Kick-off: laser pocket welting machine

Trouser and jacket factories buy this machine through dealers, and their own mechanics keep it running. Today a skilled sewer marks, slits, folds and stitches each welt pocket. We want one semi-skilled operator to lay down the panel and a welt strip, press a pedal and take away a sewn pocket. The cutting is by laser.

**Work**
- Panels weigh up to 1 kg. The pocket is 180 x 20 mm, slit with a Y at each end. The seam runs 2.5 mm outside it, in 3 mm stitches.
- Welt strips are about 200 x 45 mm.
- At most 30 s from pedal to release.
- Use DPx17 needles, which every factory stocks. The bobbin must change without tools.

**Place**
- Sewing hall with lint, one standing operator. Work surface 750 to 1,000 mm high.
- The table edge must carry a 300 N lean.
- Floor space 2.2 m wide by 1.8 m deep, height 1.8 m, all auxiliaries included.
- At most 350 kg. Lines are rearranged often, so two people must be able to roll it, and it must then stand firm.
- 220 V single phase from a 16 A socket, at most 3 kW. Shop air at 0.6 MPa.

**Safety**
- Whatever closes on the cloth within reach of the hands may press with 150 N at most.
- One stop button takes away drive power, laser and air, and the cloth must then come free by hand.
- Laser shielding to IEC 60825-1, without goggles for the operator. Smoke is drawn off at the cut.

**Business**
- 300 machines a year.
- Build cost at most 7,000 euros. Dealers will not carry a machine that is priced like a full automatic line.

Processes and suppliers are open.

## Design

X runs to the right, Y to the rear and Z up.

**One grip from slit to last stitch**

1. **The time budget.** The seam is a rectangle of 185 x 25 mm, so 420 mm or 140 stitches. At 1,200 stitches a minute along X and 1,000 along Y it would take 6.2 + 1.0 = 7.2 s, and at the slower speeds in point 8 it takes 8.0 s. That leaves about 22 s for cutting, folding and travel.

2. **One clamp carries the cloth everywhere.** Separate cutting and sewing stations could overlap in time, but each handover can shift the slit against the seam. The time budget doesn't need the overlap. The clamp loads at the right. The needle is 280 mm to its left and the laser 362 mm. The farthest cut corner needs 362 + 90 = 452 mm, so X travels 490 mm. Y travels 200 mm.

3. **The laser stands still.** A moving laser would need a second pair of axes. The feed already steers the cloth, so one mirror and one lens are enough. A 100 W water-cooled glass tube serves the cost aim better than a sealed metal one.

4. **The tube lies front to back, high along the arm's left side.** Laid out to the left, its housing would reach 1,320 mm beyond the beam. With the table that makes 2,292 mm, over the 2.2 m allowed. The housing rests on two brackets on the sewing arm. Cutting and sewing never coincide, so the needle's vibration doesn't reach the cut.

**Turning the flaps and bringing the welt**

5. **Four leaves and four blades make the fold.** The leaves, 1 mm hardened stainless, close under the cloth to the pocket's outline. Blades from above push the flaps past the leaves' edges and spread them underneath. Air jets would be simpler, but nothing would hold the crease while the welt arrives. Each blade gets 0.5 x π x 12²/4 = 57 N.

6. **The welt comes from below.** A suction tray on a 400 mm shuttle fetches the strip from a guarded loading place at the right and presses it up against the flaps. The leaves then draw out, and the clamp's foam holds all layers.

7. **Two air pressures.** At 0.5 MPa the clamp's four 16 mm pistons would press with 402 N. The clamp's moving parts weigh about 2.6 kg and add 25 N. At 0.15 MPa the sum would be 121 + 25 = 146 N, and 0.01 MPa more adds 8 N, which would already pass 150 N. The second regulator is therefore locked at 0.12 MPa, which gives 97 + 25 = 122 N. Shuttle, tray, pusher and platen lift share the low pressure. Most piloted valves need about 0.15 MPa to switch, so the manifold must be ordered with all its pilots fed from the 0.5 MPa zone.

**Moving 3 mm between stitches**

8. **Belts and closed-loop steppers.** Servos would have more reserve, but steppers serve the cost aim. A 20-tooth pulley moves the belt 100 mm a turn. If the feed has half a turn of the main shaft:
   - X: 4 x 0.003/0.025² = 19.2 m/s², times about 8.5 kg with the panel = 163 N. The motor gives 176 N at speed.
   - Y: 4 x 0.003/0.030² = 13.3 m/s², times about 17.5 kg with the panel = 233 N. The motor gives 198 N at speed and 283 N at rest.

   Y therefore fails at 1,000 stitches a minute, and X keeps only 13 N for friction and its rotor. Before release the speeds must drop to 800 along Y, which needs 149 N, and to 1,100 along X, which needs 137 N. Only 17 stitches run along Y, so the seam then takes 6.7 + 1.3 = 8.0 s.

9. **Guides.** Profile rails of size 15 carry an aluminium beam of 40 x 30 mm. Buffered stops catch overtravel. The carriage's rear edge reaches Y 522, so the arm's pillar begins at 545.

**A long arm at 2,700 rpm**

10. **Direct drive.** A 750 W servo turns the upper shaft. At mid-stroke its rated torque pushes the needle with 2.4/0.0205 = 117 N, and its peak with 7.2/0.0205 = 351 N. A belt of 36 to 18 teeth doubles the speed for the hook.

11. **A third shaft bearing.** Between its end bearings the 15 mm shaft spans 659 mm, and its first bending frequency would be about 4,200 rpm. Twice the running speed is 5,400. A hanger under the top cover cuts the longest span to 472 mm, which gives about 8,200 rpm.

12. **Crank loads.** Needle bar, wrist and part of the link weigh about 0.105 kg. At the bottom of the stroke they pull with 0.105 x 0.0205 x 283² x 1.43 = 246 N. The crank pin therefore runs in needle bearings, and link and take-up are 7075 aluminium.

**Standing firm, plugged into one socket**

13. **Table and stand.** The 4 mm stainless table plate rests on a welded tube frame. Its front ribs are only 15 mm high, because the tray passes 6 mm below the right one. A 300 N lean on one rib gives 300 x 237/1,125 = 63 MPa. Casters move the stand and levelling feet hold it. The blower has its own trolley.

14. **Current.** All ratings add up to 16.2 A. The laser's 3 A are not drawn while sewing, which leaves 13.2 A or 2.9 kW.

15. **Stop circuit.** A safety relay drops the drives, laser and valves, and a dump valve empties every cylinder.

16. **Moving lines.** The clamp's air tubes stand in a free bow of 680 mm, and the farthest corner takes 640. Suction hoses are 45 and 38 mm. Glands grip the mains leads where they leave the control box.

**Making 300 a year**

- Arm and bed: sand-cast grey iron, then milled. The volume pays for patterns, and iron damps the needle's beat. Walls have 1.5° of draft.
- Face cover: sand-cast aluminium.
- Frame: sawn tube and flat bar, welded and coated. Closed tubes get vents.
- Covers, legs and boxes: laser-cut and folded, so no press tools are needed.
- Blades and leaves: cut and folded soft, then hardened and polished.
- Pins and shafts: hardened and ground.
- Pillow blocks, saddle and welt tray: milled 6061.
- Motor brackets: folded steel.
- Bought: rails, belts, motors, cylinders, hook, laser tube and optics, chiller, blower, electrical units.

**Order of assembly and service**

1. Weld the top frame; add legs, shelf, casters and levelling feet.
2. Fit the shuttle and the rear table plates.
3. Build the head on a bench with feed, shafts and hook. Set it on four packers, shimmed until the needle plate's seat is level with the table's supports.
4. Add the control box, then the table with its leaves, the needle plate and the folding clamp.
5. Fit suction, guard and laser.
6. Add panel, thread stand, chiller, blower, hoses and cables. Test earth and stop circuit, lock the second regulator at 0.12 MPa, then align the beam.

For service, the bobbin hatch lifts out by a finger hole, and the control box opens from below.

**Check against the brief**

The model that follows still lacks the guards for feed and needle, the light curtain and the hood's skirt, which are called for under 150 N and IEC 60825-1. Each of them holds up its release.

- Pocket, seam and strip: sizes met for 180 x 20 mm; the fold itself is to be tested. Any other pocket size needs its own leaves and blades.
- 30 s: to be tested. The seam takes 8.0 s and the other moves are planned at about 13 s.
- DPx17 needle, bobbin without tools: met.
- Work height: met, 875 mm.
- 300 N lean: 63 MPa in a rib of S235, which yields at 235 MPa; sag to be tested. The front levelling feet stand 470 mm behind the table edge. The lean tips with 141 N m, so the centre of mass must lie 60 mm behind those feet. The middles of head, laser and control box all lie farther back. At the right the table reaches 500 mm past the feet, but there the mass lies far inside them.
- Space: about 1.82 x 1.62 x 1.54 m with the blower, but without the light curtain. That has 0.18 m of depth left, to be checked once its distance is known.
- 350 kg: estimated at 270 to 310 kg, to be weighed. Rolling by two people and standing firm on the levelling feet: to be tested.
- 220 V, 3 kW: met by the ratings, 2.9 kW; the blower's starting current on a 16 A socket is to be tested.
- Air: met; 0.5 MPa is enough.
- 150 N: missed as long as feed and needle are unguarded. The clamp itself comes to 97 + 25 = 122 N at 0.12 MPa, and the pressure would have to rise by 0.035 MPa to reach 150 N; whether the cloth holds, the other low-pressure cylinders run and the laser nozzle gets enough air at 0.12 MPa has to be tested. A long leaf gets 2 x 56.5 = 113 N, and the hood 107 N with its weight. The needle can reach 351 N at mid-stroke and more near the ends of its stroke. The feed doesn't close on the cloth, but it can push sideways with up to 283 N and has no guard. That is the main open risk. Fixed guards and a light curtain that stops feed, needle and laser but leaves the air on must keep hands out of the feed's travel and away from the needle; the curtain's distance has to be worked out from the feed's stopping time, and it adds to the build cost.
- Stop button: met by the circuit; freeing the cloth by hand to be tested.
- IEC 60825-1: missed. The lowered hood leaves 11 mm above the clamp's window plate, where stray light can get out. The hood must have a yielding skirt that closes this gap, reaches down to the cloth in the clamp's window and rides over the clamp frame; the light that still escapes and the draught for the smoke have to be measured with it, and the cut flaps must stay flat under it. Its material and length have to be found by trial, because it climbs the frame's 8 mm step while the cloth moves.
- Smoke: hood and drop pipe fitted; to be tested.
- Lint: open. The control box's fan slots and the blower's suction line have no filters in the model yet, and both need them.
- 7,000 euros: not costed; the parts list has to be priced before release, guards and light curtain included. Glass tube, steppers, folded covers and bought units serve it.
- Beam alignment, still open: the laser's 8 mm base runs far behind its rear bracket. Bare, the 2.5 kg supply alone bends it by 24.5 x 450³/(3 x 69,000 x 5,900) = 1.8 mm. The screwed-on cover stiffens it, so the beam must be checked again with the cover closed. If it has moved, the base needs a stiffening rib.

design.py (build123d, millimetres) builds the pieces and their assembly, and ends with product, the parts list, where each made piece names the folder of its shop programs. Its other words: bodies: what moves as one, the first standing still; joins: how the copies of a body hold; joints: a tree, each at 0 in the pose drawn; loops: pins that close a linkage; couples: gears, screws, belts and cables; cables: drawn only; order: each copy with the way it comes from, and how far; show: about six seconds of the product at work; yearly: how many are made in a year; spec: the ratings, loads, sizes and flows of such a product; drives: what moves each axis; tools: tool points with their payload. Part 1 of 6:

FILE: design.py
"""Laser pocket welting machine: castered stand, pattern sewing head, XY feed, folding clamp and fixed CO2 laser."""

import math
from functools import cache

from build123d import *


RIGHT, LEFT, BACK, FRONT, UP, DOWN = (1, 0, 0), (-1, 0, 0), (0, 1, 0), (0, -1, 0), (0, 0, 1), (0, 0, -1)
ADD, CUT = Mode.ADD, Mode.SUBTRACT
BASE = (Align.CENTER, Align.CENTER, Align.MIN)
HANG = (Align.CENTER, Align.CENTER, Align.MAX)
PITCH = {2.5: 0.45, 3: 0.5, 4: 0.7, 5: 0.8, 6: 1, 8: 1.25, 10: 1.5, 12: 1.75}
CLEARANCE = {2.5: 2.9, 3: 3.4, 4: 4.5, 5: 5.5, 6: 6.6, 8: 9, 10: 11, 12: 13.5}
COUNTERBORE = {3: 6.5, 4: 8.2, 5: 9.5, 6: 11, 8: 15}
CAP_HEAD = {2.5: 4.5, 3: 5.5, 4: 7, 5: 8.5, 6: 10, 8: 13, 10: 16}
BUTTON_HEAD = {3: 5.7, 4: 7.6, 5: 9.5, 6: 10.5, 8: 14}
NUT = {6: (10, 5.2), 12: (18, 10.8), 16: (24, 8)}
RIVET_NUT = {3: (5.1, 7), 4: (6.1, 8), 5: (7.1, 9), 6: (9.1, 11), 8: (11.1, 12)}  # hole and length as set
SHEET, BLADE_T = 1.5, 1
DRAFT = 1.5


def both(half):
    return (-half, half)


def around(middle, size):
    return (middle - size / 2, middle + size / 2)


def mirrored(half):
    """A closed outline from its right half."""
    return [*half, *((-c[0], *c[1:]) for c in reversed(half) if c[0])]


def toward(at, way):
    return Plane(origin=at, z_dir=way).location


def spot(frame, point):
    return tuple(round(v, 3) for v in (frame * Pos(point)).position)


FASTENERS = []


class Screws:
    """A set of like screws: seats of the heads and the way they face in each frame, and the grip up to the tapped piece."""

    def __init__(self, name, size, points, way, grip, frames=(Location(),), body="frame", sunk=0):
        self.name, self.size, self.grip, self.body, self.sunk = name, size, grip, body, sunk
        self.kind, thread = size.split(" M")
        self.d, self.length = map(float, thread.split("x"))
        ways = way if isinstance(way, list) else [way] * len(points)
        self.local = [toward(p, w) for p, w in zip(points, ways)]
        self.places = [f * p for f in frames for p in self.local]
        before = sum(len(other.places) for other in FASTENERS if other.name == name)
        self.names = [f"{name}-{before + k + 1}" for k in range(len(self.places))]
        FASTENERS.append(self)

    def seen_from(self, frame):
        return self.local if frame is None else [frame.inverse() * p for p in self.places]

    def copies(self):
        return [p * make_screw(self.kind, self.d, self.length) for p in self.places]


# ---------------------------------------------------------------- main places
TOP, TABLE_T = 875, 4
UNDER = TOP - TABLE_T
NEEDLE_X, BEAM_X = 10, -72
POCKET_X, POCKET_Y = 290, -50
X_RANGE, Y_RANGE = (-490, 0), (-50, 150)
CLAMP_LIFT, PLATEN_LIFT, SLIDE_STROKE, BLADE_STROKE, LEAF_STROKE, KNIFE_STROKE = 32, 40, 100, 6, 14, 25
FOOT_LIFT, HOOD_DROP, SHUTTLE_STROKE, TRAY_LIFT, TRAY_WAIT, PUSHER_STROKE = 20, 35, 400, 25, 20, 60
FACING_T, SQUEEZE = 3, 1  # the clamp's cylinders have 8 of stroke left when the facing meets the table, so air pressure sets the grip on any cloth
LINE_AIR, GENTLE_AIR = 0.5, 0.12  # MPa
WORLD = Location()
HEAD = Pos(NEEDLE_X, 0, TOP)
LASER = Pos(BEAM_X, 0, TOP)
CLAMP = Pos(POCKET_X, POCKET_Y, TOP + FACING_T + CLAMP_LIFT)

# ---------------------------------------------------------------- stand
FOOT_X, STAND_Y = 400, 505
CASTER_H, WHEEL_D, TRAIL = 87, 64, 28
FOOT_W, FOOT_L, FOOT_WALL = 60, 888, 5
FOOT_TOP = CASTER_H + FOOT_W
CASTER_Y, LEVELLER_Y, CASTER_STEM, LEVELLER_STEM = 415, 295, 20, 52
FOOT_PLATE = (40, (275, 430), 12)
LEG_W, LEG_D, LEG_T = 52, 370, 2
TUBE, TUBE_WALL, LIGHT_WALL = 50, 3, 2
FRAME_Z = (UNDER - 3 * TUBE, UNDER - 2 * TUBE)
RISER_Z = (FRAME_Z[1], UNDER - TUBE)
FRAME_X = (-573, 610)
FRONT_Y, MID_Y, OUTRIGGER_Y, REAR_Y = 165, 285, 515, 668
POST, POST_WALL, POST_L, POST_PLAY = 40, 4, 250, 3  # the front post seats on the leg's front wall, both on its inner wall; the rear post stands clear
POST_X = FOOT_X - LEG_W / 2 + LEG_T + POST / 2
POST_Y = (STAND_Y - LEG_D / 2 + LEG_T + POST / 2, STAND_Y + LEG_D / 2 - LEG_T - POST / 2 - POST_PLAY)
SHELF_Z, SHELF_Y, SHELF_LIP, SHELF_T = 112, 315, 26, 2
SHELF_X = FOOT_X - FOOT_W / 2
BEARER_W, BEARER_Y = 40, (-23, 540)
BEARER_X, EDGE_X = (-367, -172, 180, 580), (-520, 880)
RIB_W, RIB_H, RIB_Y, FRONT_RAIL = 30, 15, (-215, 37), (20, 25)
RIB_X = (BEARER_X[1] + (BEARER_W + RIB_W) / 2, BEARER_X[3] - (BEARER_W + RIB_W) / 2)
EDGE_Y, EDGE_W, EDGE_T = (-250, 540), 30, 4
OUTRIGGER_X = (160, 892)
SIDES = [Pos(-FOOT_X, STAND_Y, 0), Pos(FOOT_X, STAND_Y, 0) * Rot(0, 0, 180)]
FOOT_ENDS = [s * Rot(0, 0, a) for s in SIDES for a in (0, 180)]
POSTS = [Pos(k * POST_X, POST_Y[n], 0) for k, n in ((-1, 1), (-1, 0), (1, 0), (1, 1))]
CAPS = [s * toward((0, k * FOOT_L / 2, CASTER_H + FOOT_W / 2), (0, k, 0)) for s in SIDES for k in (1, -1)]
LEVELLERS = [s * Pos(0, y, CASTER_H) for s in SIDES for y in both(LEVELLER_Y)]
BEARERS = [Pos(x, 0, 0) for x in BEARER_X]
RIBS = [Pos(x, 0, UNDER) for x in RIB_X]
EDGES = [Pos(x, 0, UNDER) * Rot(0, 180, 0) for x in EDGE_X]
RISERS = [Pos(x, FRONT_Y, RISER_Z[0]) for x in (EDGE_X[0], *BEARER_X)]
SHELF = Pos(0, STAND_Y, 0)
LEG_SCREWS = Screws("Leg screw", "ISO7380 M8x16", [(x, STAND_Y - LEG_D / 2, z) for x in both(POST_X) for z in (500, 627)], FRONT, LEG_T)
POST_SCREW_Z = (525, 580)
POST_SCREWS = Screws("Leg screw", "ISO7380 M8x16", [(math.copysign(FOOT_X - LEG_W / 2, p.position.X), p.position.Y, z) for p in POSTS for z in POST_SCREW_Z], [RIGHT] * 4 + [LEFT] * 4, LEG_T)
SHELF_SCREWS = Screws("Shelf screw", "ISO7380 M5x8", [(FOOT_W / 2 + SHELF_T, y, 97) for y in (-250, 0, 250)], RIGHT, SHELF_T, SIDES)

# ---------------------------------------------------------------- table and welt station
TABLE_X, TABLE_Y, SEAM_Y = (-557, 900), (-260, 540), 200
FEED_GAP = (-152, 130)
NEEDLE_PLATE_X, NEEDLE_PLATE_Y, PLATE_GAP = (-47, 133), (-26, 30), 0.4
HATCH_X, HATCH_Y, LEDGE_T = 45, (-115, NEEDLE_PLATE_Y[0] - PLATE_GAP), 2
WELT_Y, WELT_X = -93, POCKET_X
WINDOW_X, WINDOW_Y, RAMP = (112, 495), around(WELT_Y, 82), (8, 1)
TRAY_L, TRAY_W, TRAY_T, TRAY_FLOOR_T = 206, 46, 7, 3
MOULD_X, MOULD_Y, MOULD_T, MOULD_OPENING = (115, 500), (-172, -25), 4, 242
GUARD_X, GUARD_Y, GUARD_H, PANE = (575, 892), (-36, 196), 107, 6
PUSHER_X, PUSHER_Y, PUSHER_W, PUSHER_AIR, AIR_HOLE = WELT_X + SHUTTLE_STROKE, 92, 212, (748, 160), 16
FENCE_Y = WELT_Y + TRAY_W / 2 + PUSHER_STROKE - PUSHER_Y
PUSHER_EDGE = FENCE_Y - TRAY_W - 2
PLENUM_X, PLENUM_Y, PLENUM_H = (565, 765), (-205, -141), 16
PORT = (650, -173)
PLENUM_BARB = toward((595, -160, UNDER - PLENUM_H), DOWN)
DUCT, BRANCH, PIPE_WALL, FLANGE_T = 45, 38, 1.5, 4
BRANCH_WAY, BRANCH_Z = (0.5, math.sqrt(0.75), 0), 709
TROUGH_WALL_X = 39.5
TABLE_SCREWS = Screws("Table screw", "ISO10642 M4x12", [(x - 18, y, TOP) for x in EDGE_X for y in (-220, -20, 170, 230, 510)]
                      + [(x + dx, y, TOP) for x in BEARER_X for dx, y in ((0, 10), (0, 170), (10, 230), (10, 510))]
                      + [(BEARER_X[0] - 10, y, TOP) for y in (230, 510)], UP, TABLE_T)
NOSE_SCREWS = Screws("Bed nose screw", "ISO10642 M4x10", [(x, y, 0) for x in both(TROUGH_WALL_X) for y in (70, 180)], UP, TABLE_T, [HEAD])
RIB_SCREWS = Screws("Table screw", "ISO10642 M4x12", [(x, y, TOP) for x in RIB_X for y in (-190, -60)] + [(x, RIB_Y[0] - FRONT_RAIL[0] / 2, TOP) for x in (90, 320)], UP, TABLE_T)
MOULD_SCREWS = Screws("Mould plate screw", "ISO10642 M4x8", [(x, y, TOP) for x in (135, 180, 400, 480) for y in (-150, -36)], UP, TABLE_T)
PLENUM_SCREWS = Screws("Suction box screw", "ISO10642 M4x10", [(x, PORT[1] + dy, TOP) for x in (PLENUM_X[0] + 6, PLENUM_X[1] - 6) for dy in both(22)], UP, TABLE_T)
FLANGE_SCREWS = Screws("Pipe flange screw", "ISO10642 M4x8", [(x, y, 0) for x in both(26) for y in both(26)], UP, TABLE_T, [LASER])
GUARD_SCREWS = Screws("Guard screw", "ISO7380 M3x12", [(x, y, UNDER) for x, y in ((818, GUARD_Y[0] + PANE / 2), (843, GUARD_Y[0] + PANE / 2), (680, GUARD_Y[1] - PANE / 2), (835, GUARD_Y[1] - PANE / 2))], DOWN, TABLE_T)

# ---------------------------------------------------------------- sewing head, about the needle hole
SHAFT_Z, HOOK_Z, SHAFT_D, HOOK_SHAFT_D = 193, -27, 15, 12
THROW, LINK_L = 20.5, 48
PIN_Z = SHAFT_Z + THROW
WRIST_Z = PIN_Z - LINK_L
ARM_W, ARM_TOP, ARM_UNDER, NOSE_Z = 56, 265, 166, 84
FACE_Y, NOSE_Y, PILLAR_Y, BACK_Y = -22, 58, 545, 700
STOCK, FACE_STOCK, FACE_DEPTH, FACE_CROWN = 3, 2, 23, 330
DECK_Z, DECK_X, DECK_Y, DECK_UNDER = -15, 115, 205, -30
TROUGH_X, TROUGH_Z, BED_NOSE_X, BED_FRONT = 30.5, -48, 47, -40
PAD_T, KNIFE_WAY, KNIFE_WAY_Z = 4, 24, -7
BED_FOOT_Z = FRAME_Z[1] + PAD_T - TOP
RAIL_X = 95
LID_Z, LID_Y, LID_T, BAR_POST_Y = 263.5, (95, 265), 5, (5, 55)
HANGER_Y, WINDER = (230, 242), HEAD * Pos(-9, 165, LID_Z + LID_T)
SHIELD = mirrored([(26, NOSE_Z, 8), (46, 138, 120), (ARM_W, 185, 150), (ARM_W, ARM_TOP + 1, 11)])
NOSE_ROOM = mirrored([(0, 92.5), (22, 93, 5), (37.5, 135, 20), (37.5, 195, 5), (48, 205, 5), (48, 255, 6), (0, 256.5)])
LINK_Y, LEVER_Y, LEVER_HUB, ROCKER_Y, CRANK_Y = (11, 19), (19.3, 23.3), 8.4, (23.6, 27.3), (28, 42.5)
PIN_NEEDLES, SHAFT_NEEDLES, EYE_BUSH, KNEE_BUSH, GRIP_FIT = (8.02, 12, 8), (15.02, 21, 12), (7, 10, 8), (6.03, 9, 4), 0.03  # bore, outside and width
BEARING_Y, PIVOT_SEAT, PIVOT_HOLE = 44, 45.5, 6.5
PIVOT = (-22, SHAFT_Z + 54)
LEVER_L, ROCKER_L, EYE = 36, 52, (72, 44)
CRANK_PIN, LEVER_PIN, ROCKER_PIVOT = (8, 17.2, 8, 14), (6, 4.5, 6, 3.7), (6.96, 22.1, 6.48, 12)  # journal and seat, each diameter and length
WRIST_D, SHAFT_FLAT, SPIGOT = 6.96, 0.5, (36, 4)
SLOT_Y, SLOT_Z, FLANGE_X, BOSS_AT = (17.3, 26.8), (174.5, 255.5), 74, (52, 32, 148)
PRESSER, SOLE_Z, FOOT_CRANK = (17, -8), 21, 6
SPLINE_BALL, SPLINE_PLAY, SPLINE_NUT_L = 1, 0.02, 16  # a size 4 ball spline in the actuator keeps the cranked foot from swinging into the needle
GUIDE_BOSS, FIRST_GUIDE = (41, 14, 110), (ARM_W, 135, 238)
LUG_Z = ((102, 116), (176, 196))
BUSH_L = 14
MAIN_SEAT, HOOK_SEAT = 34.98, 27.98  # N7 for the outer rings of the 6202 and 6001 bearings
NEEDLE_TIP, NEEDLE_D, BAR_Z = 25, 1.1, (59, 244)
HOOK_GAP, LOOP_ANGLE = 0.1, 22  # the point passes 0.1 behind the needle and 3 above its eye, when the main shaft is 22 degrees past bottom dead centre
BAR_FRAME_T = 8
PILLOWS = [Pos(0, 32, HOOK_Z), Pos(0, 350, HOOK_Z), Pos(0, 680, HOOK_Z) * Rot(0, 0, 180)]
COLLARS = [HEAD * PILLOWS[1] * Plane((0, y, 0), UP, way).location for y, way in ((0, FRONT), (8, BACK))]
PULLEY_Y, BIG_PULLEY, SMALL_PULLEY = 716, 56, 28
BELT_W, BELT_T, BELT_OFF, BELT_PITCH = 15, 2, 6, 5  # the thickness is that of the backing
IDLER_D, HUB_D, HUB_L, ECCENTRIC = 30, 14, 26, 2
HOOK_IDLER_AT, HOOK_IDLER_STAND = (17.5, 83), PULLEY_Y + 2 - BELT_OFF - BACK_Y
HOOK_IDLER = HEAD * Plane((HOOK_IDLER_AT[0], BACK_Y + HOOK_IDLER_STAND, HOOK_IDLER_AT[1]), RIGHT, BACK).location
TROUGH_COVER_Y = (207, 538)
MOTOR_Y, MOTOR_PLATE_T, SPACER_WALL, FINGER_T = 795, 8, 2.5, 1.5
COVER_X, BAFFLE_W = 58.5, 20
SERVO_L, SERVO_LEAD_Z, COVER_BACK, WHEEL_Y, WHEEL_SHAFT_D = 128, SHAFT_Z - 54, 945, 949, 14
SERVO_GLANDS = [HEAD * toward((x, COVER_BACK, SERVO_LEAD_Z), BACK) for x in both(16)]
OILER = HEAD * Plane((BED_NOSE_X - 0.2, -2, HOOK_Z - 3), BACK, RIGHT).location
CLIPS, CLIP_EYE = [HEAD * Plane((ARM_W, 610, z), BACK, RIGHT).location for z in (119, 75)], (14, 7)
SPACERS = [(x, SHAFT_Z + z) for x in both(36) for z in both(47)]
TENSIONERS = [HEAD * toward(BOSS_AT, RIGHT), HEAD * toward((ARM_W, 95, 225), RIGHT)]
GUARD_WIRE_Y, GUARD_WIRE_Z, GUARD_WIRE_D = 8, (170, 248), 3.5
ARM_DOWELS = [(x, 622, DECK_Z) for x in both(64)]
FRAME_DOWELS = [(x, FACE_Y, 177) for x in both(42.5)]
NEEDLE_BUSHES = [Pos(0, 0, LUG_Z[0][0]), Pos(0, 0, LUG_Z[1][0] + 3)]
TRIMMER_X, COUNTER_X, COUNTER_Y, COUNTER_BEVEL = 80, (19, 30), (-3, 24), 30
TRIMMER = HEAD * Pos(TRIMMER_X, 0, -TABLE_T) * Rot(0, 180, 0) * Rot(0, 0, 90)
CASE_R, NOTCH_R, FINGER_W, THREAD_GAP = 13.5, 14.2, 5, 0.65


def lever_joint():
    """Where the take-up lever meets its rocker with the needle up, and the lever's eye."""
    pin, pivot = Vector(0, PIN_Z), Vector(*PIVOT)
    span, along = (pivot - pin).length, (pivot - pin).normalized()
    foot = (LEVER_L**2 - ROCKER_L**2 + span**2) / (2 * span)
    joint = pin + along * foot + Vector(along.Y, -along.X) * math.sqrt(LEVER_L**2 - foot**2)
    way = (joint - pin).normalized()
    eye = pin + way * EYE[0] + Vector(way.Y, -way.X) * EYE[1]
    return (joint.X, joint.Y), (eye.X, eye.Y)


KNEE, EYE_AT = lever_joint()
BED_FEET = [(x, y) for x in both(RAIL_X) for y in (MID_Y, REAR_Y)]
BED_BOLTS = Screws("Bed bolt", "ISO4762 M10x25", [(x, y, BED_FOOT_Z - PAD_T - TUBE_WALL) for x, y in BED_FEET], DOWN, PAD_T + TUBE_WALL, [HEAD])
ARM_BOLTS = Screws("Arm bolt", "ISO4762 M8x25", [(x, y, DECK_Z - 13) for x in both(64) for y in (570, 642)], DOWN, 13, [HEAD], sunk=6)
PILLOW_SCREWS = Screws("Pillow screw", "ISO7380 M5x45", [(x, 7, 17) for x in both(23)], UP, 38, [HEAD * p for p in PILLOWS])
FINGER_SCREWS = Screws("Finger screw", "ISO7380 M3x5", [(x, -19, -TABLE_T - FINGER_T) for x in both(7)], DOWN, FINGER_T, [HEAD])
COUNTER_SCREWS = Screws("Counter knife screw", "ISO7380 M3x4", [(sum(COUNTER_X) / 2 + 1, y, -TABLE_T - BLADE_T) for y in (11, 19)], DOWN, BLADE_T, [HEAD])
PLATE_SCREWS = Screws("Needle plate screw", "ISO10642 M4x10", [(x, y, 0) for x in both(TROUGH_WALL_X) for y in (-19, 21)], UP, TABLE_T, [HEAD])
HOUSING_SCREWS = Screws("Housing screw", "ISO10642 M4x25", [(24.5 * math.sin(a), BACK_Y + 14, SHAFT_Z + 24.5 * math.cos(a)) for a in (0, math.tau / 3, -math.tau / 3)], BACK, 14, [HEAD])
SPACER_SCREWS = Screws("Spacer screw", "ISO4762 M6x110", [(x, MOTOR_Y, z) for x, z in SPACERS], BACK, MOTOR_Y - BACK_Y, [HEAD])
SERVO_SCREWS = Screws("Servo screw", "ISO4762 M5x16", [(x, MOTOR_Y + 8, SHAFT_Z + z) for x in both(31.82) for z in both(31.82)], BACK, 8, [HEAD])
REAR_COVER_SCREWS = Screws("Rear cover screw", "ISO7380 M4x10", [(k * (COVER_X + SHEET), MOTOR_Y - MOTOR_PLATE_T / 2, SHAFT_Z + z) for k in (1, -1) for z in both(30)], [RIGHT] * 2 + [LEFT] * 2, SHEET, [HEAD])
BAR_FRAME_SCREWS = Screws("Bar frame screw", "ISO7380 M4x16", [(x, FACE_Y - BAR_FRAME_T, z) for x in both(42.5) for z in (167, 187)], FRONT, BAR_FRAME_T, [HEAD])
FACE_SCREWS = Screws("Face screw", "ISO4762 M4x25", [(x, FACE_Y - 16, 259.5) for x in both(25)], FRONT, 16, [HEAD], sunk=8)
CHIN_SCREW = Screws("Lower face screw", "ISO4762 M4x16", [(0, FACE_Y - BAR_FRAME_T - 9, 143)], FRONT, 9, [HEAD], sunk=8)
LID_SCREWS = Screws("Top cover screw", "ISO7380 M4x12", [(x, y, LID_Z + LID_T) for x in both(22) for y in (LID_Y[0] + 7, LID_Y[1] - 7)], UP, LID_T, [HEAD])
HANGER_SCREWS = Screws("Hanger screw", "ISO10642 M5x16", [(x, sum(HANGER_Y) / 2, LID_Z + LID_T) for x in both(9)], UP, LID_T, [HEAD])
WINDER_SCREWS = Screws("Unit screw", "ISO7380 M4x10", [(0, y, -LID_T) for y in both(24)], DOWN, LID_T, [WINDER])
GREASE_SCREWS = Screws("Button screw", "ISO7380 M5x8", [(-ARM_W, 18, z) for z in (208, 238)], LEFT, 0, [HEAD])
CLIP_SCREWS = Screws("Unit screw", "ISO7380 M4x10", [(0, 0, 2)], UP, 2, CLIPS)
STOP_SCREWS = Screws("Stop button screw", "ISO4762 M4x30", [(ARM_W + 22, y, 220) for y in (178, 226)], RIGHT, 22, [HEAD], sunk=8)
ACTUATOR_SCREWS = Screws("Actuator screw", "ISO4762 M2.5x8", [(PRESSER[0] + x, PRESSER[1], LUG_Z[1][1] + 3) for x in both(13.5)], UP, 3, [HEAD])
CRANK_SET = Screws("Crank set screw", "ISO4026 M6x8", [(SHAFT_D / 2 - SHAFT_FLAT + 8, 35, SHAFT_Z)], RIGHT, -SHAFT_FLAT, [HEAD], "main shaft")
PULLEY_SET = Screws("Upper pulley set screw", "ISO4026 M6x16", [(0, PULLEY_Y + 9.5, SHAFT_Z + SHAFT_D / 2 - SHAFT_FLAT + 16)], UP, -5, [HEAD], "main shaft")
COUPLING_SET = Screws("Coupling set screw", "ISO4026 M5x10", [at for y, r in ((749, SHAFT_D / 2 - SHAFT_FLAT + 10), (771, 9.5 + 10)) for at in ((0, y, SHAFT_Z + r), (r, y, SHAFT_Z))], [UP, RIGHT] * 2, -2.5, [HEAD], "main shaft")
LOWER_PULLEY_SET = Screws("Lower pulley set screw", "ISO4026 M4x6", [(0, PULLEY_Y + 9.5, HOOK_Z + HOOK_SHAFT_D / 2 - SHAFT_FLAT + 6)], UP, -2.5, [HEAD], "hook shaft")
WHEEL_SET = Screws("Hand wheel set screw", "ISO4026 M5x8", [(0, WHEEL_Y + 6, SHAFT_Z + WHEEL_SHAFT_D / 2 - SHAFT_FLAT + 8)], UP, -SHAFT_FLAT, [HEAD], "main shaft")
HOOK_SET = Screws("Hook set screw", "ISO4026 M4x5", [(0, 25, HOOK_Z + HOOK_SHAFT_D / 2 + 5)], UP, 0, [HEAD], "hook shaft")
COLLAR_SET = Screws("Collar set screw", "ISO4026 M4x5", [(HOOK_SHAFT_D / 2 + 5, 0, 10)], RIGHT, 0, COLLARS, "hook shaft")
PIVOT_SET = Screws("Pivot set screw", "ISO4026 M4x12", [(PIVOT[0], PIVOT_SEAT + 6.5, PIVOT[1] + ROCKER_PIVOT[2] / 2 + 12)], UP, PIVOT[1] + ROCKER_PIVOT[2] / 2 + 12 - LID_Z, [HEAD])
HOOK_IDLER_SCREW = Screws("Hook idler screw", "ISO4762 M6x45", [(0, ECCENTRIC, HUB_L)], UP, HUB_L + HOOK_IDLER_STAND, [HOOK_IDLER])
TROUGH_SCREWS = Screws("Trough cover screw", "ISO7380 M4x8", [(x, y, DECK_Z + SHEET) for x in both(TROUGH_WALL_X) for y in (225, 520)], UP, SHEET, [HEAD])
WRIST_SET = Screws("Wrist set screw", "ISO4026 M4x5", [(0, -9, WRIST_Z)], FRONT, 0, [HEAD], "needle bar")
NEEDLE_SET = Screws("Needle set screw", "ISO4026 M3x3", [(0, -4, BAR_Z[0] + 5)], FRONT, 0, [HEAD], "needle bar")
FOOT_SET = Screws("Foot set screw", "ISO4026 M3x3", [(PRESSER[0] + 6, PRESSER[1], SOLE_Z + FOOT_CRANK + 6)], RIGHT, 0, [HEAD], "inner foot")
# Flats under the set screws: the way that each faces, and its ends. The hook is timed on the round of its shaft.
UPPER_FLATS = [("X", (30, 40)), ("Z", around(PULLEY_Y + 9.5, 10)), ("Z", (744, 754)), ("X", (744, 754))]
LOWER_FLATS = [("Z", around(PULLEY_Y + 9.5, 8))]

# ---------------------------------------------------------------- XY feed; HGR15 rails with HGH15CA blocks, HTD 5M belts
RAIL, RAIL_PITCH, BLOCK_L, BLOCK_H, BLOCK_HOLES = 15, 60, 61.4, 28, 13
X_RAIL_L, Y_RAIL_L, SHUTTLE_RAIL_L = 700, 340, 520
SADDLE_T = 15
SADDLE_Z = DECK_Z + BLOCK_H
BEAM_Y, BEAM_Z, BEAM_ENDS = (300, 340), (SADDLE_Z + SADDLE_T, SADDLE_Z + SADDLE_T + 30), (-351, 390)
CARRIAGE_X, CARRIAGE_W, CARRIAGE_T = POCKET_X - NEEDLE_X, 170, 10
CARRIAGE_Z, CARRIAGE_Y = BEAM_Z[1] + BLOCK_H, BEAM_Y[0] - BLOCK_H
FEED_PULLEY, MOTOR_OFF, BRACKET_T = 30, 28, 5
FEED_TRAVEL = 100
BED_SIDE = -DECK_X + 1
X_BELT_Z, Y_BELT_Z = 51, -22
X_MOTOR_X, X_IDLER_X, Y_MOTOR_Y, Y_IDLER_Y, X_MOTOR_L = 352, -330, 630, 270, 125
GRIP_H, GRIP_TEETH, JAW_T, Y_GRIP_Y = 18, 14, 7, 378
GRIP_L = GRIP_TEETH * BELT_PITCH
BEAM_DOWELS = [(x, 331, BEAM_Z[0]) for x in (-41, 49)]
UPRIGHT = Rot(90, 0, 0)
Y_RAILS = [HEAD * Pos(x, 415, DECK_Z) * Rot(0, 0, 90) for x in both(RAIL_X)]
Y_BLOCKS = [HEAD * Pos(x, y, DECK_Z) * Rot(0, 0, 90) for x in both(RAIL_X) for y in (331, 399)]
X_TRACKS = [HEAD * Pos(0, sum(BEAM_Y) / 2, BEAM_Z[1]), HEAD * Pos(0, BEAM_Y[0], sum(BEAM_Z) / 2) * UPRIGHT]
X_RAILS = [t * Pos(19, 0, 0) for t in X_TRACKS]
X_BLOCKS = [t * Pos(CARRIAGE_X + x, 0, 0) for t in X_TRACKS for x in both(52)]
X_DRIVE, X_IDLER = (HEAD * Plane((x, BEAM_Y[1], X_BELT_Z), RIGHT, BACK).location for x in (X_MOTOR_X, X_IDLER_X))
Y_DRIVE, Y_IDLER = (HEAD * Plane((BED_SIDE, y, Y_BELT_Z), BACK, LEFT).location for y in (Y_MOTOR_Y, Y_IDLER_Y))
X_GRIP = HEAD * Pos(CARRIAGE_X, BEAM_Y[1], CARRIAGE_Z)
Y_GRIP = HEAD * Pos(BED_SIDE, Y_GRIP_Y, SADDLE_Z) * Rot(0, 0, 90)
GRIP_HOLES = [(x, y) for x in both(25) for y in (2.5, 26)]
# An end stop's two pads stand beside the rail and meet the block before any hard parts meet. The right X stop is on the front rail, clear of the home switch
STOP_L, STOP_W, STOP_PAD, STOP_LAP, STOP_GAP = 25, 34, 12, 5.5, 1  # the pads reach up to STOP_LAP along the rail; STOP_GAP is the free travel past the range
BUMPERS = [X_RAILS[0] * Rot(0, 0, 180) * Pos(X_RAIL_L / 2 - STOP_LAP, 0, 0),
           *(p * Pos(end, 0, 0) * Rot(0, 0, turn) * Pos(BLOCK_L / 2 + STOP_GAP, 0, 0) for p, end, turn in ((X_BLOCKS[3], X_RANGE[1], 0), *zip(Y_BLOCKS, Y_RANGE * 2, (180, 0) * 2)))]
SENSOR_H, FLAG_Y, FLAG_L = BLOCK_H - 1.5, (301, 313), 18  # the carriage's flag and the saddle pass 1.5 over the home switches
X_SENSOR, Y_SENSOR, Y_SENSOR_LEAD = HEAD * Pos(381.5, sum(FLAG_Y) / 2, BEAM_Z[1]), HEAD * Pos(-65, 528, DECK_Z), (-65, 500)
MOTOR_COVER_X, MOTOR_COVER_Y, MOTOR_COVER_TOP = (-340, -139), (560, REAR_Y + TUBE / 2), 1021


def rail_holes(length):
    count = int(length // RAIL_PITCH) + 1
    return [((k - (count - 1) / 2) * RAIL_PITCH, 0, 9.7) for k in range(count)]


def block_holes(grip):
    return [(x, y, BLOCK_H + grip) for x in both(BLOCK_HOLES) for y in both(BLOCK_HOLES)]


Y_RAIL_SCREWS = Screws("Y rail screw", "ISO4762 M4x16", rail_holes(Y_RAIL_L), UP, 9.7, Y_RAILS, sunk=5.3)
X_RAIL_SCREWS = Screws("X rail screw", "ISO4762 M4x16", rail_holes(X_RAIL_L), UP, 9.7, X_RAILS, "beam", sunk=5.3)
STOP_HOLES = [(x, 0, 9.7) for x in (10.5, 20)]
X_STOP_SCREWS = Screws("X rail screw", "ISO4762 M4x16", STOP_HOLES, UP, X_RAIL_SCREWS.grip, BUMPERS[:2], "beam")
Y_STOP_SCREWS = Screws("Y rail screw", "ISO4762 M4x16", STOP_HOLES, UP, Y_RAIL_SCREWS.grip, BUMPERS[2:])
SADDLE_SCREWS = Screws("Saddle screw", "ISO4762 M4x14", block_holes(10), UP, 10, Y_BLOCKS, "beam", sunk=5)
X_BLOCK_SCREWS = Screws("Carriage screw", "ISO4762 M4x14", block_holes(CARRIAGE_T), UP, CARRIAGE_T, X_BLOCKS, "carriage")
BEAM_SCREWS = Screws("Beam screw", "ISO4762 M6x35", [(x, sum(BEAM_Y) / 2, BEAM_Z[1] - 7) for x in (-56, -26, 34, 64)], UP, 23, [HEAD], "beam", sunk=7)
CARRIAGE_SCREWS = Screws("Carriage top screw", "ISO4762 M5x20", [(CARRIAGE_X + x, CARRIAGE_Y - CARRIAGE_T / 2, CARRIAGE_Z + CARRIAGE_T) for x in (-52, 0, 52)], UP, CARRIAGE_T, [HEAD], "carriage")
X_GRIP_SCREWS = Screws("X belt screw", "ISO4762 M4x35", [(x, y, CARRIAGE_T) for x, y in GRIP_HOLES], UP, CARRIAGE_T + GRIP_H + BELT_T, [X_GRIP], "carriage")
Y_GRIP_SCREWS = Screws("Y belt screw", "ISO4762 M4x35", [(x, y, SADDLE_T - 5) for x, y in GRIP_HOLES], UP, SADDLE_T - 5 + GRIP_H + BELT_T, [Y_GRIP], "beam", sunk=5)
X_BRACKET_SCREWS = Screws("X bracket screw", "ISO4762 M5x16", [(BEAM_ENDS[1] + BRACKET_T, y, 38) for y in (312, 330)], RIGHT, BRACKET_T, [HEAD], "beam")
Y_BRACKET_SCREWS = Screws("Y bracket screw", "ISO4762 M5x16", [(x, BACK_Y + BRACKET_T, Y_BELT_Z) for x in (-100, -76)], BACK, BRACKET_T, [HEAD])
X_MOTOR_SCREWS = Screws("X motor screw", "ISO4762 M4x12", [(x, y, MOTOR_OFF + BRACKET_T + 7) for x in both(25) for y in both(25)], UP, 7, [X_DRIVE], "beam")
Y_MOTOR_SCREWS = Screws("Y motor screw", "ISO4762 M5x14", [(x, y, MOTOR_OFF + BRACKET_T + 9) for x in both(34.8) for y in both(34.8)], UP, 9, [Y_DRIVE])
PULLEY_SEATS = [(x, y, BELT_OFF + BELT_W / 2) for x, y in ((0, -13), (-13, 0))]
X_PULLEY_SET = Screws("X pulley set screw", "ISO4026 M4x8", PULLEY_SEATS, [FRONT, LEFT], -2, [X_DRIVE], "x rotor")
Y_PULLEY_SET = Screws("Y pulley set screw", "ISO4026 M4x6", PULLEY_SEATS, [FRONT, LEFT], -2, [Y_DRIVE], "y rotor")
IDLER_SCREWS = Screws("Idler screw", "ISO4762 M6x35", [(0, ECCENTRIC, HUB_L)], UP, HUB_L, [X_IDLER, Y_IDLER], ["beam", "frame"])
NIP_GUARD_SCREWS = Screws("Nip guard screw", "ISO7380 M4x8", [(BEAM_ENDS[0] - SHEET, y, 41) for y in (310, 326)], LEFT, SHEET, [HEAD], "beam")
SENSOR_SCREWS = Screws("Home switch screw", "ISO4762 M3x30", [(2.5, 0, SENSOR_H - 3.5)], UP, SENSOR_H - 3.5, [X_SENSOR, Y_SENSOR], ["beam", "frame"], sunk=3.5)
MOTOR_COVER_SCREWS = Screws("Motor cover screw", "ISO7380 M5x12", [(x, MOTOR_COVER_Y[1] + SHEET, 746) for x in (-310, -170)], BACK, SHEET)

# ---------------------------------------------------------------- clamp, about the middle of the pocket
CLAMP_X, CLAMP_FRONT, WINDOW_PLATE_T, CLAMP_FRAME_T = 175, -90, 2, 8
CLAMP_FRAME_Z = WINDOW_PLATE_T + CLAMP_FRAME_T
FRAME_OPENING, FACING = (300, 130), (260, 90)
OPENING, POCKET, SEAM_OFF = (192, 32), (180, 20), 2.5
BLADE_DEPTH, FOLD_GAP, FLAT_H, LEAF_W = 22.5, 1, 11, 16.5
YOKE_Y, YOKE_T, YOKE_PLAY = 200, 5, 0.4
# Slide tables: width, height, body's height, end plate, length and half spacing of the two pistons, between which the screws pass
TABLES = {"lift": (62, 37, 22, 10, 82, 15), "platen": (46, 30, 18, 8, 79, 11), "tray": (62, 37, 22, 10, 72, 15)}
LIFTS = [CLAMP * Pos(x, YOKE_Y, CLAMP_FRAME_Z) for x in both(58)]
PLATEN_Z, PLATEN_T, SLIDE_GAP, SLIDE_H = 24, 3, 2, 18
SLIDE_W, SLIDE_L, SLIDER_W, SLIDER_Y, SLIDER_T = 30, 170, 44, (6, 66), 5
PLATEN_SLIDER = CLAMP * Pos(0, 66, PLATEN_Z + PLATEN_T)
PLATEN_LIFTER = CLAMP * Pos(0, YOKE_Y, PLATEN_Z + PLATEN_T + SLIDE_H)
PUSHER = Pos(PUSHER_X, PUSHER_Y, TOP)
# Four leaves in the table's window close under the cloth to the pocket's outline. Four blades under the platen arm push the cut flaps down past the leaves' edges,
# and their toes spread and turn the flaps under the leaves. The tray presses the welt up against the flaps, and the leaves draw out of the fold
QUARTERS = {"rear": (0, 1), "front": (180, 1), "left": (-90, 0), "right": (90, 0)}
FOLDER = CLAMP * Pos(0, 0, PLATEN_Z) * Rot(0, 180, 0)
BLADE_SEATS = [FOLDER * Rot(0, 0, a) * Pos(0, POCKET[k] / 2 - FOLD_GAP, 0) for a, k in QUARTERS.values()]
BLADES = {f"{side} blade": seat * Pos(0, -BLADE_STROKE, 0) for side, seat in zip(QUARTERS, BLADE_SEATS)}
MOULD = Pos(WELT_X, WELT_Y, UNDER - MOULD_T) * Rot(0, 180, 0)
LEAVES = {f"{side} leaf": MOULD * Rot(0, 0, a) * Pos(0, POCKET[k] / 2 + LEAF_W + LEAF_STROKE, 0) for side, (a, k) in QUARTERS.items()}
LEAF_SEATS = [(name, p * Pos(x, 0, 0)) for (name, p), (a, k) in zip(LEAVES.items(), QUARTERS.values()) for x in (both(60) if k else (0,))]
FLAT_RODS = [*BLADES.items(), ("knife", TRIMMER), *LEAF_SEATS]
DISTRIBUTOR = HEAD * Pos(CARRIAGE_X - 55, 288, CARRIAGE_Z + CARRIAGE_T)
DISTRIBUTOR_SCREWS = Screws("Distributor screw", "ISO4762 M4x35", [(x, 0, 28) for x in both(20)], UP, 28, [DISTRIBUTOR], "carriage")
YOKE_SCREWS = Screws("Yoke screw", "ISO7380 M5x16", [(k * (CARRIAGE_W / 2 + YOKE_PLAY + YOKE_T), CARRIAGE_Y - CARRIAGE_T / 2 - POCKET_Y, z) for k in (1, -1) for z in (10, 38)], [RIGHT] * 2 + [LEFT] * 2, YOKE_T + YOKE_PLAY, [CLAMP], "carriage")
LIFT_SCREWS = Screws("Lift cylinder screw", "ISO4762 M5x20", [(0, -15, z) for z in (26, 66)], FRONT, 15, LIFTS, "carriage", sunk=7)
PLATEN_LIFT_SCREWS = Screws("Platen cylinder screw", "ISO4762 M4x16", [(0, -11, z) for z in (17, 35)], FRONT, 11, [PLATEN_LIFTER], "carriage", sunk=7)
FRAME_SCREWS = Screws("Clamp frame screw", "ISO10642 M5x16", [(x, y, -CLAMP_FRAME_T) for x in both(24) for y in (-29, -8)], DOWN, CLAMP_FRAME_T, LIFTS, "clamp")
WINDOW_SCREWS = Screws("Window plate screw", "ISO10642 M3x8", [(x, y, 0) for x in (*both(162), *both(55)) for y in both(77)], DOWN, WINDOW_PLATE_T, [CLAMP], "clamp")
FLAT_SCREWS = Screws("Flat cylinder screw", "ISO4762 M3x10", [(x, 19, FLAT_H - 4) for x in both(12.5)], UP, FLAT_H - 4, [*BLADE_SEATS, *(p for name, p in FLAT_RODS[4:])], ["platen"] * 8 + ["frame"] * 14, sunk=4)
BLADE_SCREWS = Screws("Blade screw", "ISO7380 M3x5", [(x, -BLADE_T, 6.5) for x in both(5.5)], FRONT, BLADE_T, [p for name, p in FLAT_RODS], [name for name, p in FLAT_RODS for _ in range(2)])
SLIDER_SCREWS = Screws("Platen slide screw", "ISO4762 M3x16", [(x, y, -9) for x in both(10.5) for y in (-24, -6)], DOWN, 9, [PLATEN_LIFTER], "platen lift", sunk=4)
ARM_SCREWS = Screws("Platen arm screw", "ISO10642 M3x10", [(x, y, -PLATEN_T) for x in both(18.5) for y in (SLIDER_Y[0] + 8, SLIDER_Y[1] - 8)], DOWN, PLATEN_T, [PLATEN_SLIDER], "platen")
PUSHER_SCREWS = Screws("Pusher cylinder screw", "ISO7380 M4x22", [(x, y, SLIDE_H) for x, y in ((0, 6), (0, 22))], UP, SLIDE_H, [PUSHER])
TONGUE_SCREWS = Screws("Tongue screw", "ISO10642 M3x8", [(x, -8, SLIDE_GAP) for x in both(5)], DOWN, PLATEN_T, [PUSHER], "pusher")

# ---------------------------------------------------------------- welt shuttle under the table
SHUTTLE_BEAM, SHUTTLE_Z = 40, RISER_Z[1] - 20
SHUTTLE_TRACK = Pos(0, BEARER_Y[0], SHUTTLE_Z) * UPRIGHT
SHUTTLE_RAIL, SHUTTLE_BLOCK = SHUTTLE_TRACK * Pos(WELT_X + SHUTTLE_STROKE / 2, 0, 0), SHUTTLE_TRACK * Pos(WELT_X, 0, 0)
SLIDE_T = 20
SLIDE_Y = (BEARER_Y[0] - BLOCK_H - SLIDE_T, BEARER_Y[0] - BLOCK_H)
SLIDE_X, SLIDE_Z = (WELT_X - 50, WELT_X + 35), (768, 834)
TRAY_Z = TOP - TRAY_LIFT - TRAY_T - TRAY_FLOOR_T
TRAY_LIFTER = Pos(WELT_X, SLIDE_Y[0], TRAY_Z) * Rot(0, 180, 0)
CHANNEL, CHANNEL_Y, SUCTION_GRID = (196, 20, 4), WELT_Y - 3, (16, 12, 12, 2)
TRAY_BARB = toward((WELT_X - 80, CHANNEL_Y, TRAY_Z), DOWN)
LONG_Y, LONG_Z, LONG_X, LUG_T = -135, UNDER - 30, (-375, 125), 6
SHUTTLE_RAIL_SCREWS = Screws("Shuttle rail screw", "ISO4762 M4x20", rail_holes(SHUTTLE_RAIL_L), UP, 9.7, [SHUTTLE_RAIL], sunk=5.3)
SLIDE_SCREWS = Screws("Shuttle plate screw", "ISO4762 M4x20", block_holes(SLIDE_T - 4.5), UP, SLIDE_T - 4.5, [SHUTTLE_BLOCK], "shuttle", sunk=4.5)
TRAY_LIFT_SCREWS = Screws("Tray cylinder screw", "ISO4762 M5x20", [(0, -12, z) for z in (22, 58)], FRONT, 12, [TRAY_LIFTER], "shuttle", sunk=10)
TRAY_SCREWS = Screws("Tray screw", "ISO10642 M4x16", [(WELT_X + x, WELT_Y + 15, TOP - TRAY_LIFT) for x in both(24)], UP, TRAY_T + TRAY_FLOOR_T, body="tray")
LUG_SCREWS = Screws("Lug screw", "ISO4762 M4x16", [(SLIDE_X[0] - LUG_T, sum(SLIDE_Y) / 2, z) for z in (806, 826)], LEFT, LUG_T, body="shuttle")
ROD_SCREW = Screws("Rod end screw", "ISO4762 M6x16", [(SLIDE_X[0], LONG_Y, LONG_Z)], RIGHT, LUG_T, body="shuttle")
LONG_SCREWS = Screws("Shuttle cylinder screw", "ISO10642 M4x10", [(x, LONG_Y + y, TOP) for x in (LONG_X[0] + 12, LONG_X[1] - 28) for y in both(10)], UP, TABLE_T)

# ---------------------------------------------------------------- laser, about the spot on the table
HOUSE_X, HOUSE_Y, HOUSE_Z, HOUSE_SEAM, HOUSE_CHAMFER = (-94, 47), (-77, 1320), (267, 401), 73, 17
HOUSE_MID = sum(HOUSE_X) / 2
LASER_BASE_T, LASER_BRACKET_T = 8, 5
FLOOR_Z = HOUSE_Z[0] + LASER_BASE_T
TUBE_Z, TUBE_D, TUBE_Y = 330, 80, (95, 1295)
SADDLES = [LASER * Pos(0, y, FLOOR_Z) for y in (340, 920)]
LASER_BRACKETS = [HEAD * Pos(-ARM_W, y, HOUSE_Z[0]) for y in (150, 620)]
MIRROR = Pos(0, 0, TUBE_Z) * Rot(45, 0, 0) * Pos(0, 0, -1)
MIRROR_GAP, MIRROR_PLATE_T, MIRROR_BLOCK, MIRROR_SPRING = 4, 10, 44, (4, 5.4, 7)
ADJUSTERS = [(-16, -22), (16, -22), (0, 21)]
LENS_TUBE_D, LENS_TUBE_WALL, LENS_TUBE_Z, LENS_Z = 18, 2, (74, 300), 64.5
GUIDE_X, GUIDE_D, HOOD_CYLINDER_X = -48, 16, -24
HOOD_X, HOOD_Y, HOOD_Z, HOOD_ROOF = (-76, 26), 25, (51, 92), 8
CROSS_Z, CELL_D, CELL_TOP, AIR_Z = (195, 207), 38, 86, 61
AIR_PORT = Pos(0, 14.3, CELL_TOP)
METER, METER_Z, KNOB_Z = (72, 43), 350, 292
HV_SUPPLY_Y = (980, 1220)
FRONT_PANEL = LASER * Plane((HOUSE_MID, HOUSE_Y[0], 0), RIGHT, FRONT).location
LEAD_X, LEAD_HOLE = -74, 18
FEED_Y, OUTLET_Y, ANODE_Y, INLET_Y = LEAD_Y = 40, 230, 1250, 1283
BRACKET_SCREWS = Screws("Laser bracket screw", "ISO4762 M6x16", [(-LASER_BRACKET_T, y, -60) for y in both(16)], LEFT, LASER_BRACKET_T, LASER_BRACKETS)
LASER_BASE_SCREWS = Screws("Laser base screw", "ISO4762 M5x12", [(x, 0, -LASER_BRACKET_T) for x in (-100, -45)], DOWN, LASER_BRACKET_T, LASER_BRACKETS)
SADDLE_BOLTS = Screws("Tube clamp screw", "ISO4762 M8x16", [(0, 0, -LASER_BASE_T)], DOWN, LASER_BASE_T, SADDLES)
NOSE_COVER_SCREWS = Screws("Front cover screw", "ISO7380 M4x8", [(x, y, HOUSE_Z[0] + 4) for x in HOUSE_X for y in (-55, 64)], [LEFT] * 2 + [RIGHT] * 2, SHEET, [LASER])
TUBE_COVER_SCREWS = Screws("Tube cover screw", "ISO7380 M4x8", [(x, y, HOUSE_Z[0] + 4) for x in HOUSE_X for y in (290, 560, 960, 1240)], [LEFT] * 4 + [RIGHT] * 4, SHEET, [LASER])
MIRROR_BLOCK_SCREWS = Screws("Mirror block screw", "ISO4762 M5x16", [(x, 17, HOUSE_Z[0]) for x in both(15)], DOWN, LASER_BASE_T, [LASER])
PULL_SCREWS = Screws("Mirror pull screw", "ISO4762 M3x30", [(x, -8, MIRROR_PLATE_T + MIRROR_SPRING[2]) for x in both(17.5)], UP, MIRROR_PLATE_T + MIRROR_SPRING[2] + MIRROR_GAP, [LASER * MIRROR])
MIRROR_SET = Screws("Mirror ring screw", "ISO4026 M3x10", [(22.5, 0, 7)], RIGHT, -0.5, [LASER * MIRROR])
FOCUS_SET = Screws("Focus set screw", "ISO4026 M5x12", [(0, -LENS_TUBE_D / 2 - 12, 287)], FRONT, -1, [LASER])
NOZZLE_SET = Screws("Nozzle set screw", "ISO4026 M3x8", [(0, -18, AIR_Z)], FRONT, -1, [LASER])
HOOD_CYLINDER_SCREWS = Screws("Hood cylinder screw", "ISO4762 M4x16", [(HOOD_CYLINDER_X - 7.5, y, FLOOR_Z) for y in both(7.5)], UP, LASER_BASE_T, [LASER])
CROSS_SCREWS = Screws("Cross bar screw", "ISO4762 M4x20", [(HOOD_CYLINDER_X + 7.5, y, CROSS_Z[0]) for y in both(8)], DOWN, 12, [LASER])
HOOD_SCREWS = Screws("Hood screw", "ISO4762 M5x16", [(x, 0, HOOD_Z[1] - HOOD_ROOF) for x in (GUIDE_X, HOOD_CYLINDER_X)], DOWN, HOOD_ROOF, [LASER], "hood")
HV_SCREWS = Screws("Laser supply screw", "ISO4762 M4x10", [(HOUSE_MID + x, y, HOUSE_Z[0] - 2) for x in both(45) for y in (HV_SUPPLY_Y[0] - 8, HV_SUPPLY_Y[1] + 8)], DOWN, 2, [LASER])

# ---------------------------------------------------------------- marker bar, panel, lamp and thread stand
BAR_POST_X, BAR_POST_T = BEAM_X + HOUSE_X[1] + 0.5, 6
BAR_X, BAR_Y, BAR_MID, BAR_H, BAR_D, BAR_T = (BAR_POST_X + BAR_POST_T, 328), 15, 1255, 42, 30, 2
BAR_TOP = BAR_MID + BAR_H / 2
TOGGLES = [toward((x, BAR_Y, BAR_MID), FRONT) for x in (17, 64)]
MARKERS = [Pos(x, BAR_Y, BAR_MID) for x in (176, 278)]
PANEL = Pos(69, 42, 1358)
PANEL_SIZE, GLASS_SIZE, PANEL_BRACKET_T = (212, 140, 38), (162, 92), 3
LAMP = LASER * Pos(-9, -55, HOUSE_Z[1])
LAMP_ROOT, LAMP_TIP = (185, -186, -13), (256, -219, -38)
POLE, POLE_D, POLE_TOP = (510, REAR_Y), 16, 1541
THREAD_ARMS = [Pos(*POLE, z) for z in (1102, 1516)]
SPOOL_X, ARM_H, SPOOL_PIN_L = (-210, -90), 16, 110
SPOOLS = [THREAD_ARMS[0] * Pos(x, 0, ARM_H / 2) for x in SPOOL_X]
COIL = Pos(532, 470, TOP)
EYE_H = 9.5
THREAD_GUIDES = [*(THREAD_ARMS[1] * Plane((x, 0, -ARM_H / 2), BACK, DOWN).location for x in SPOOL_X), HEAD * Plane(FIRST_GUIDE, BACK, RIGHT).location, HEAD * Plane(GUIDE_BOSS, UP, RIGHT).location]
BAR_SCREWS = Screws("Bar post screw", "ISO4762 M6x12", [(8, y, LID_Z + BAR_POST_T) for y in around(sum(BAR_POST_Y) / 2, 26)], UP, BAR_POST_T, [HEAD])
MARKER_SCREWS = Screws("Marker screw", "ISO7380 M4x8", [(x, BAR_T, 0) for x in both(16)], BACK, BAR_T, MARKERS)
CLEAT_SCREWS = Screws("Button screw", "ISO7380 M5x8", [(BAR_X[0] + 10, BAR_Y, BAR_MID + z) for z in both(9)], FRONT, BAR_T)
PANEL_FOOT_SCREWS = Screws("Panel bracket screw", "ISO7380 M4x12", [(x, -13, BAR_TOP + PANEL_BRACKET_T - PANEL.position.Z) for x in both(30)], UP, PANEL_BRACKET_T, [PANEL])
PANEL_SCREWS = Screws("Panel screw", "ISO7380 M4x10", [(x, PANEL_BRACKET_T, z) for x in both(37.5) for z in both(37.5)], BACK, PANEL_BRACKET_T, [PANEL])  # VESA 75
POLE_SCREW = Screws("Pole screw", "ISO4762 M6x20", [(POLE[0], POLE[1] + POLE_D / 2 + 20, sum(FRAME_Z) / 2)], BACK, 3)
THREAD_ARM_SET = Screws("Thread arm screw", "ISO4762 M6x16", [(POLE_D / 2 + 16, 0, 4)], RIGHT, 8, THREAD_ARMS)

# ---------------------------------------------------------------- control box, air, suction and cooling
BOX_X, BOX_Y, BOX_Z = (-260, 360), (MID_Y + TUBE / 2 + 2, REAR_Y - TUBE / 2 - 2), (600, FRAME_Z[0] - SHEET)
BOX_FLOOR, RATING_T = BOX_Z[0] + SHEET, 1
UNITS = {  # middle of the base and size of each unit; they hang from the lid, and their terminals and screws face the door in the floor
    "Servo drive": ((-160, 400), (170, 150, 60)), "Y drive": ((-11, 400), (97, 150, 52)), "X drive": ((99, 400), (97, 150, 52)),
    "Motion controller": ((240, 385), (180, 110, 35)), "Motor supply": ((-138, 550), (215, 115, 50)), "Logic supply": ((34, 550), (98, 130, 38)),
    "Contactor": ((120, 570), (45, 75, 62)), "Safety relay": ((165, 570), (28, 90, 60)), "Fuse block": ((240, 580), (80, 60, 45)), "Mains filter": ((322, 565), (50, 85, 40)),
    "Foot drive": ((120, 503), (60, 45, 25))}
UNIT_AT, UNIT_FOOT = {name: Pos(*at, BOX_Z[1]) * Rot(0, 180, 0) for name, (at, size) in UNITS.items()}, 2

BOARD_SIZE, BOARD_T, BOARD_SOCKET_Y, BOARD_PLUG_X, STANDOFF_H, VALVES = (114, 70), 1.6, 27, -41, 8, 12
BOARD = Pos(245, 485, FRAME_Z[0] - STANDOFF_H) * Rot(0, 180, 0)
BOARD_HOLES = [(x, y) for x in both(BOARD_SIZE[0] / 2 - 5) for y in both(BOARD_SIZE[1] / 2 - 5)]
ENTRY_Z, ENTRY_X = 631, [-220 + 36 * k for k in range(16)] + [346, -246]
SWITCH_BOX, BREAKER = Pos(328, FRONT_Y, FRAME_Z[0]), Pos(232, FRONT_Y, FRAME_Z[0])
MANIFOLD, MANIFOLD_L, VALVE_PITCH = SIDES[0] * Pos(LEG_W / 2, 0, 650), 256, 18.5
DUMP_VALVE, SENSOR_BOX = SIDES[0] * Pos(LEG_W / 2, -85, 565), SIDES[0] * Pos(LEG_W / 2, 85, 545)
DUMP_DEPTH, SENSOR_DEPTH = 42, 24
REGULATORS = [SIDES[0] * Pos(LEG_W / 2, 0, 500), SIDES[1] * Pos(-LEG_W / 2, 105, 600) * Rot(0, 0, 180)]
INLET = (42, 44, 0)
CHILLER, CHILLER_SIZE = Pos(205, 252, SHELF_Z), (288, 443, 314)
SCRAP, SCRAP_SIZE = Pos(-90, 324, SHELF_Z), (142, 192, 190)
SCRAP_PORTS = [(-22, 150), (62, 140)]
SEAL_T, SEAL_GAP = 6, 4
SKIRT_X = SCRAP_SIZE[0] / 2 + SEAL_GAP + SHEET
ROOF = [(SKIRT_X, 178), (SKIRT_X, 215), (48, 246), (-14, 246), (-SKIRT_X, 194), (-SKIRT_X, 178)]
FAN = Pos(-148, 500, SHELF_Z)
TROLLEY, TROLLEY_SIZE = Pos(-705, 840, CASTER_H), (360, 340, 6)
BLOWER = TROLLEY * Pos(25, -180, TROLLEY_SIZE[2])
BLOWER_Z, BLOWER_PORT, BLOWER_FOOT = 189, (60, 300, 57), 6
TROLLEY_HOLES = [(x, y) for x in both(140) for y in both(140)]
CASTERS = [Pos(x, STAND_Y + y, CASTER_H) * Rot(0, 0, a) for x, y, a in ((-FOOT_X, -CASTER_Y, -55), (FOOT_X, -CASTER_Y, -25), (-FOOT_X, CASTER_Y, 90), (FOOT_X, CASTER_Y, 90))]
CASTERS += [TROLLEY * Pos(x, y, 0) * Rot(0, 0, 200) for x, y in TROLLEY_HOLES]
PLUG = Pos(860, 790, 0)
ENTRY_D, END_HOLES_Y, SWITCH_HOLES_X, EARTH_HOLE = 16, (480, 545, 612), (240, 324), (305, BOX_Y[1], 664)
DOOR_X, DOOR_Y, DOOR_LAP = (BOX_X[0] + 5, BOX_X[1] - 5), (BOX_Y[0] + 5, BOX_Y[1] - 5), 19
BOX_FAN, BOX_FAN_SIZE, BOX_FAN_HOLES = Plane((BOX_X[1] - SHEET, 388, 660), BACK, LEFT).location, (80, 25), 71.5
GRIPPED = (0, 1, 2, 3, 7, 9, 10, 13, 15)  # glands grip every mains lead, and every lead to something that moves or stands on the floor
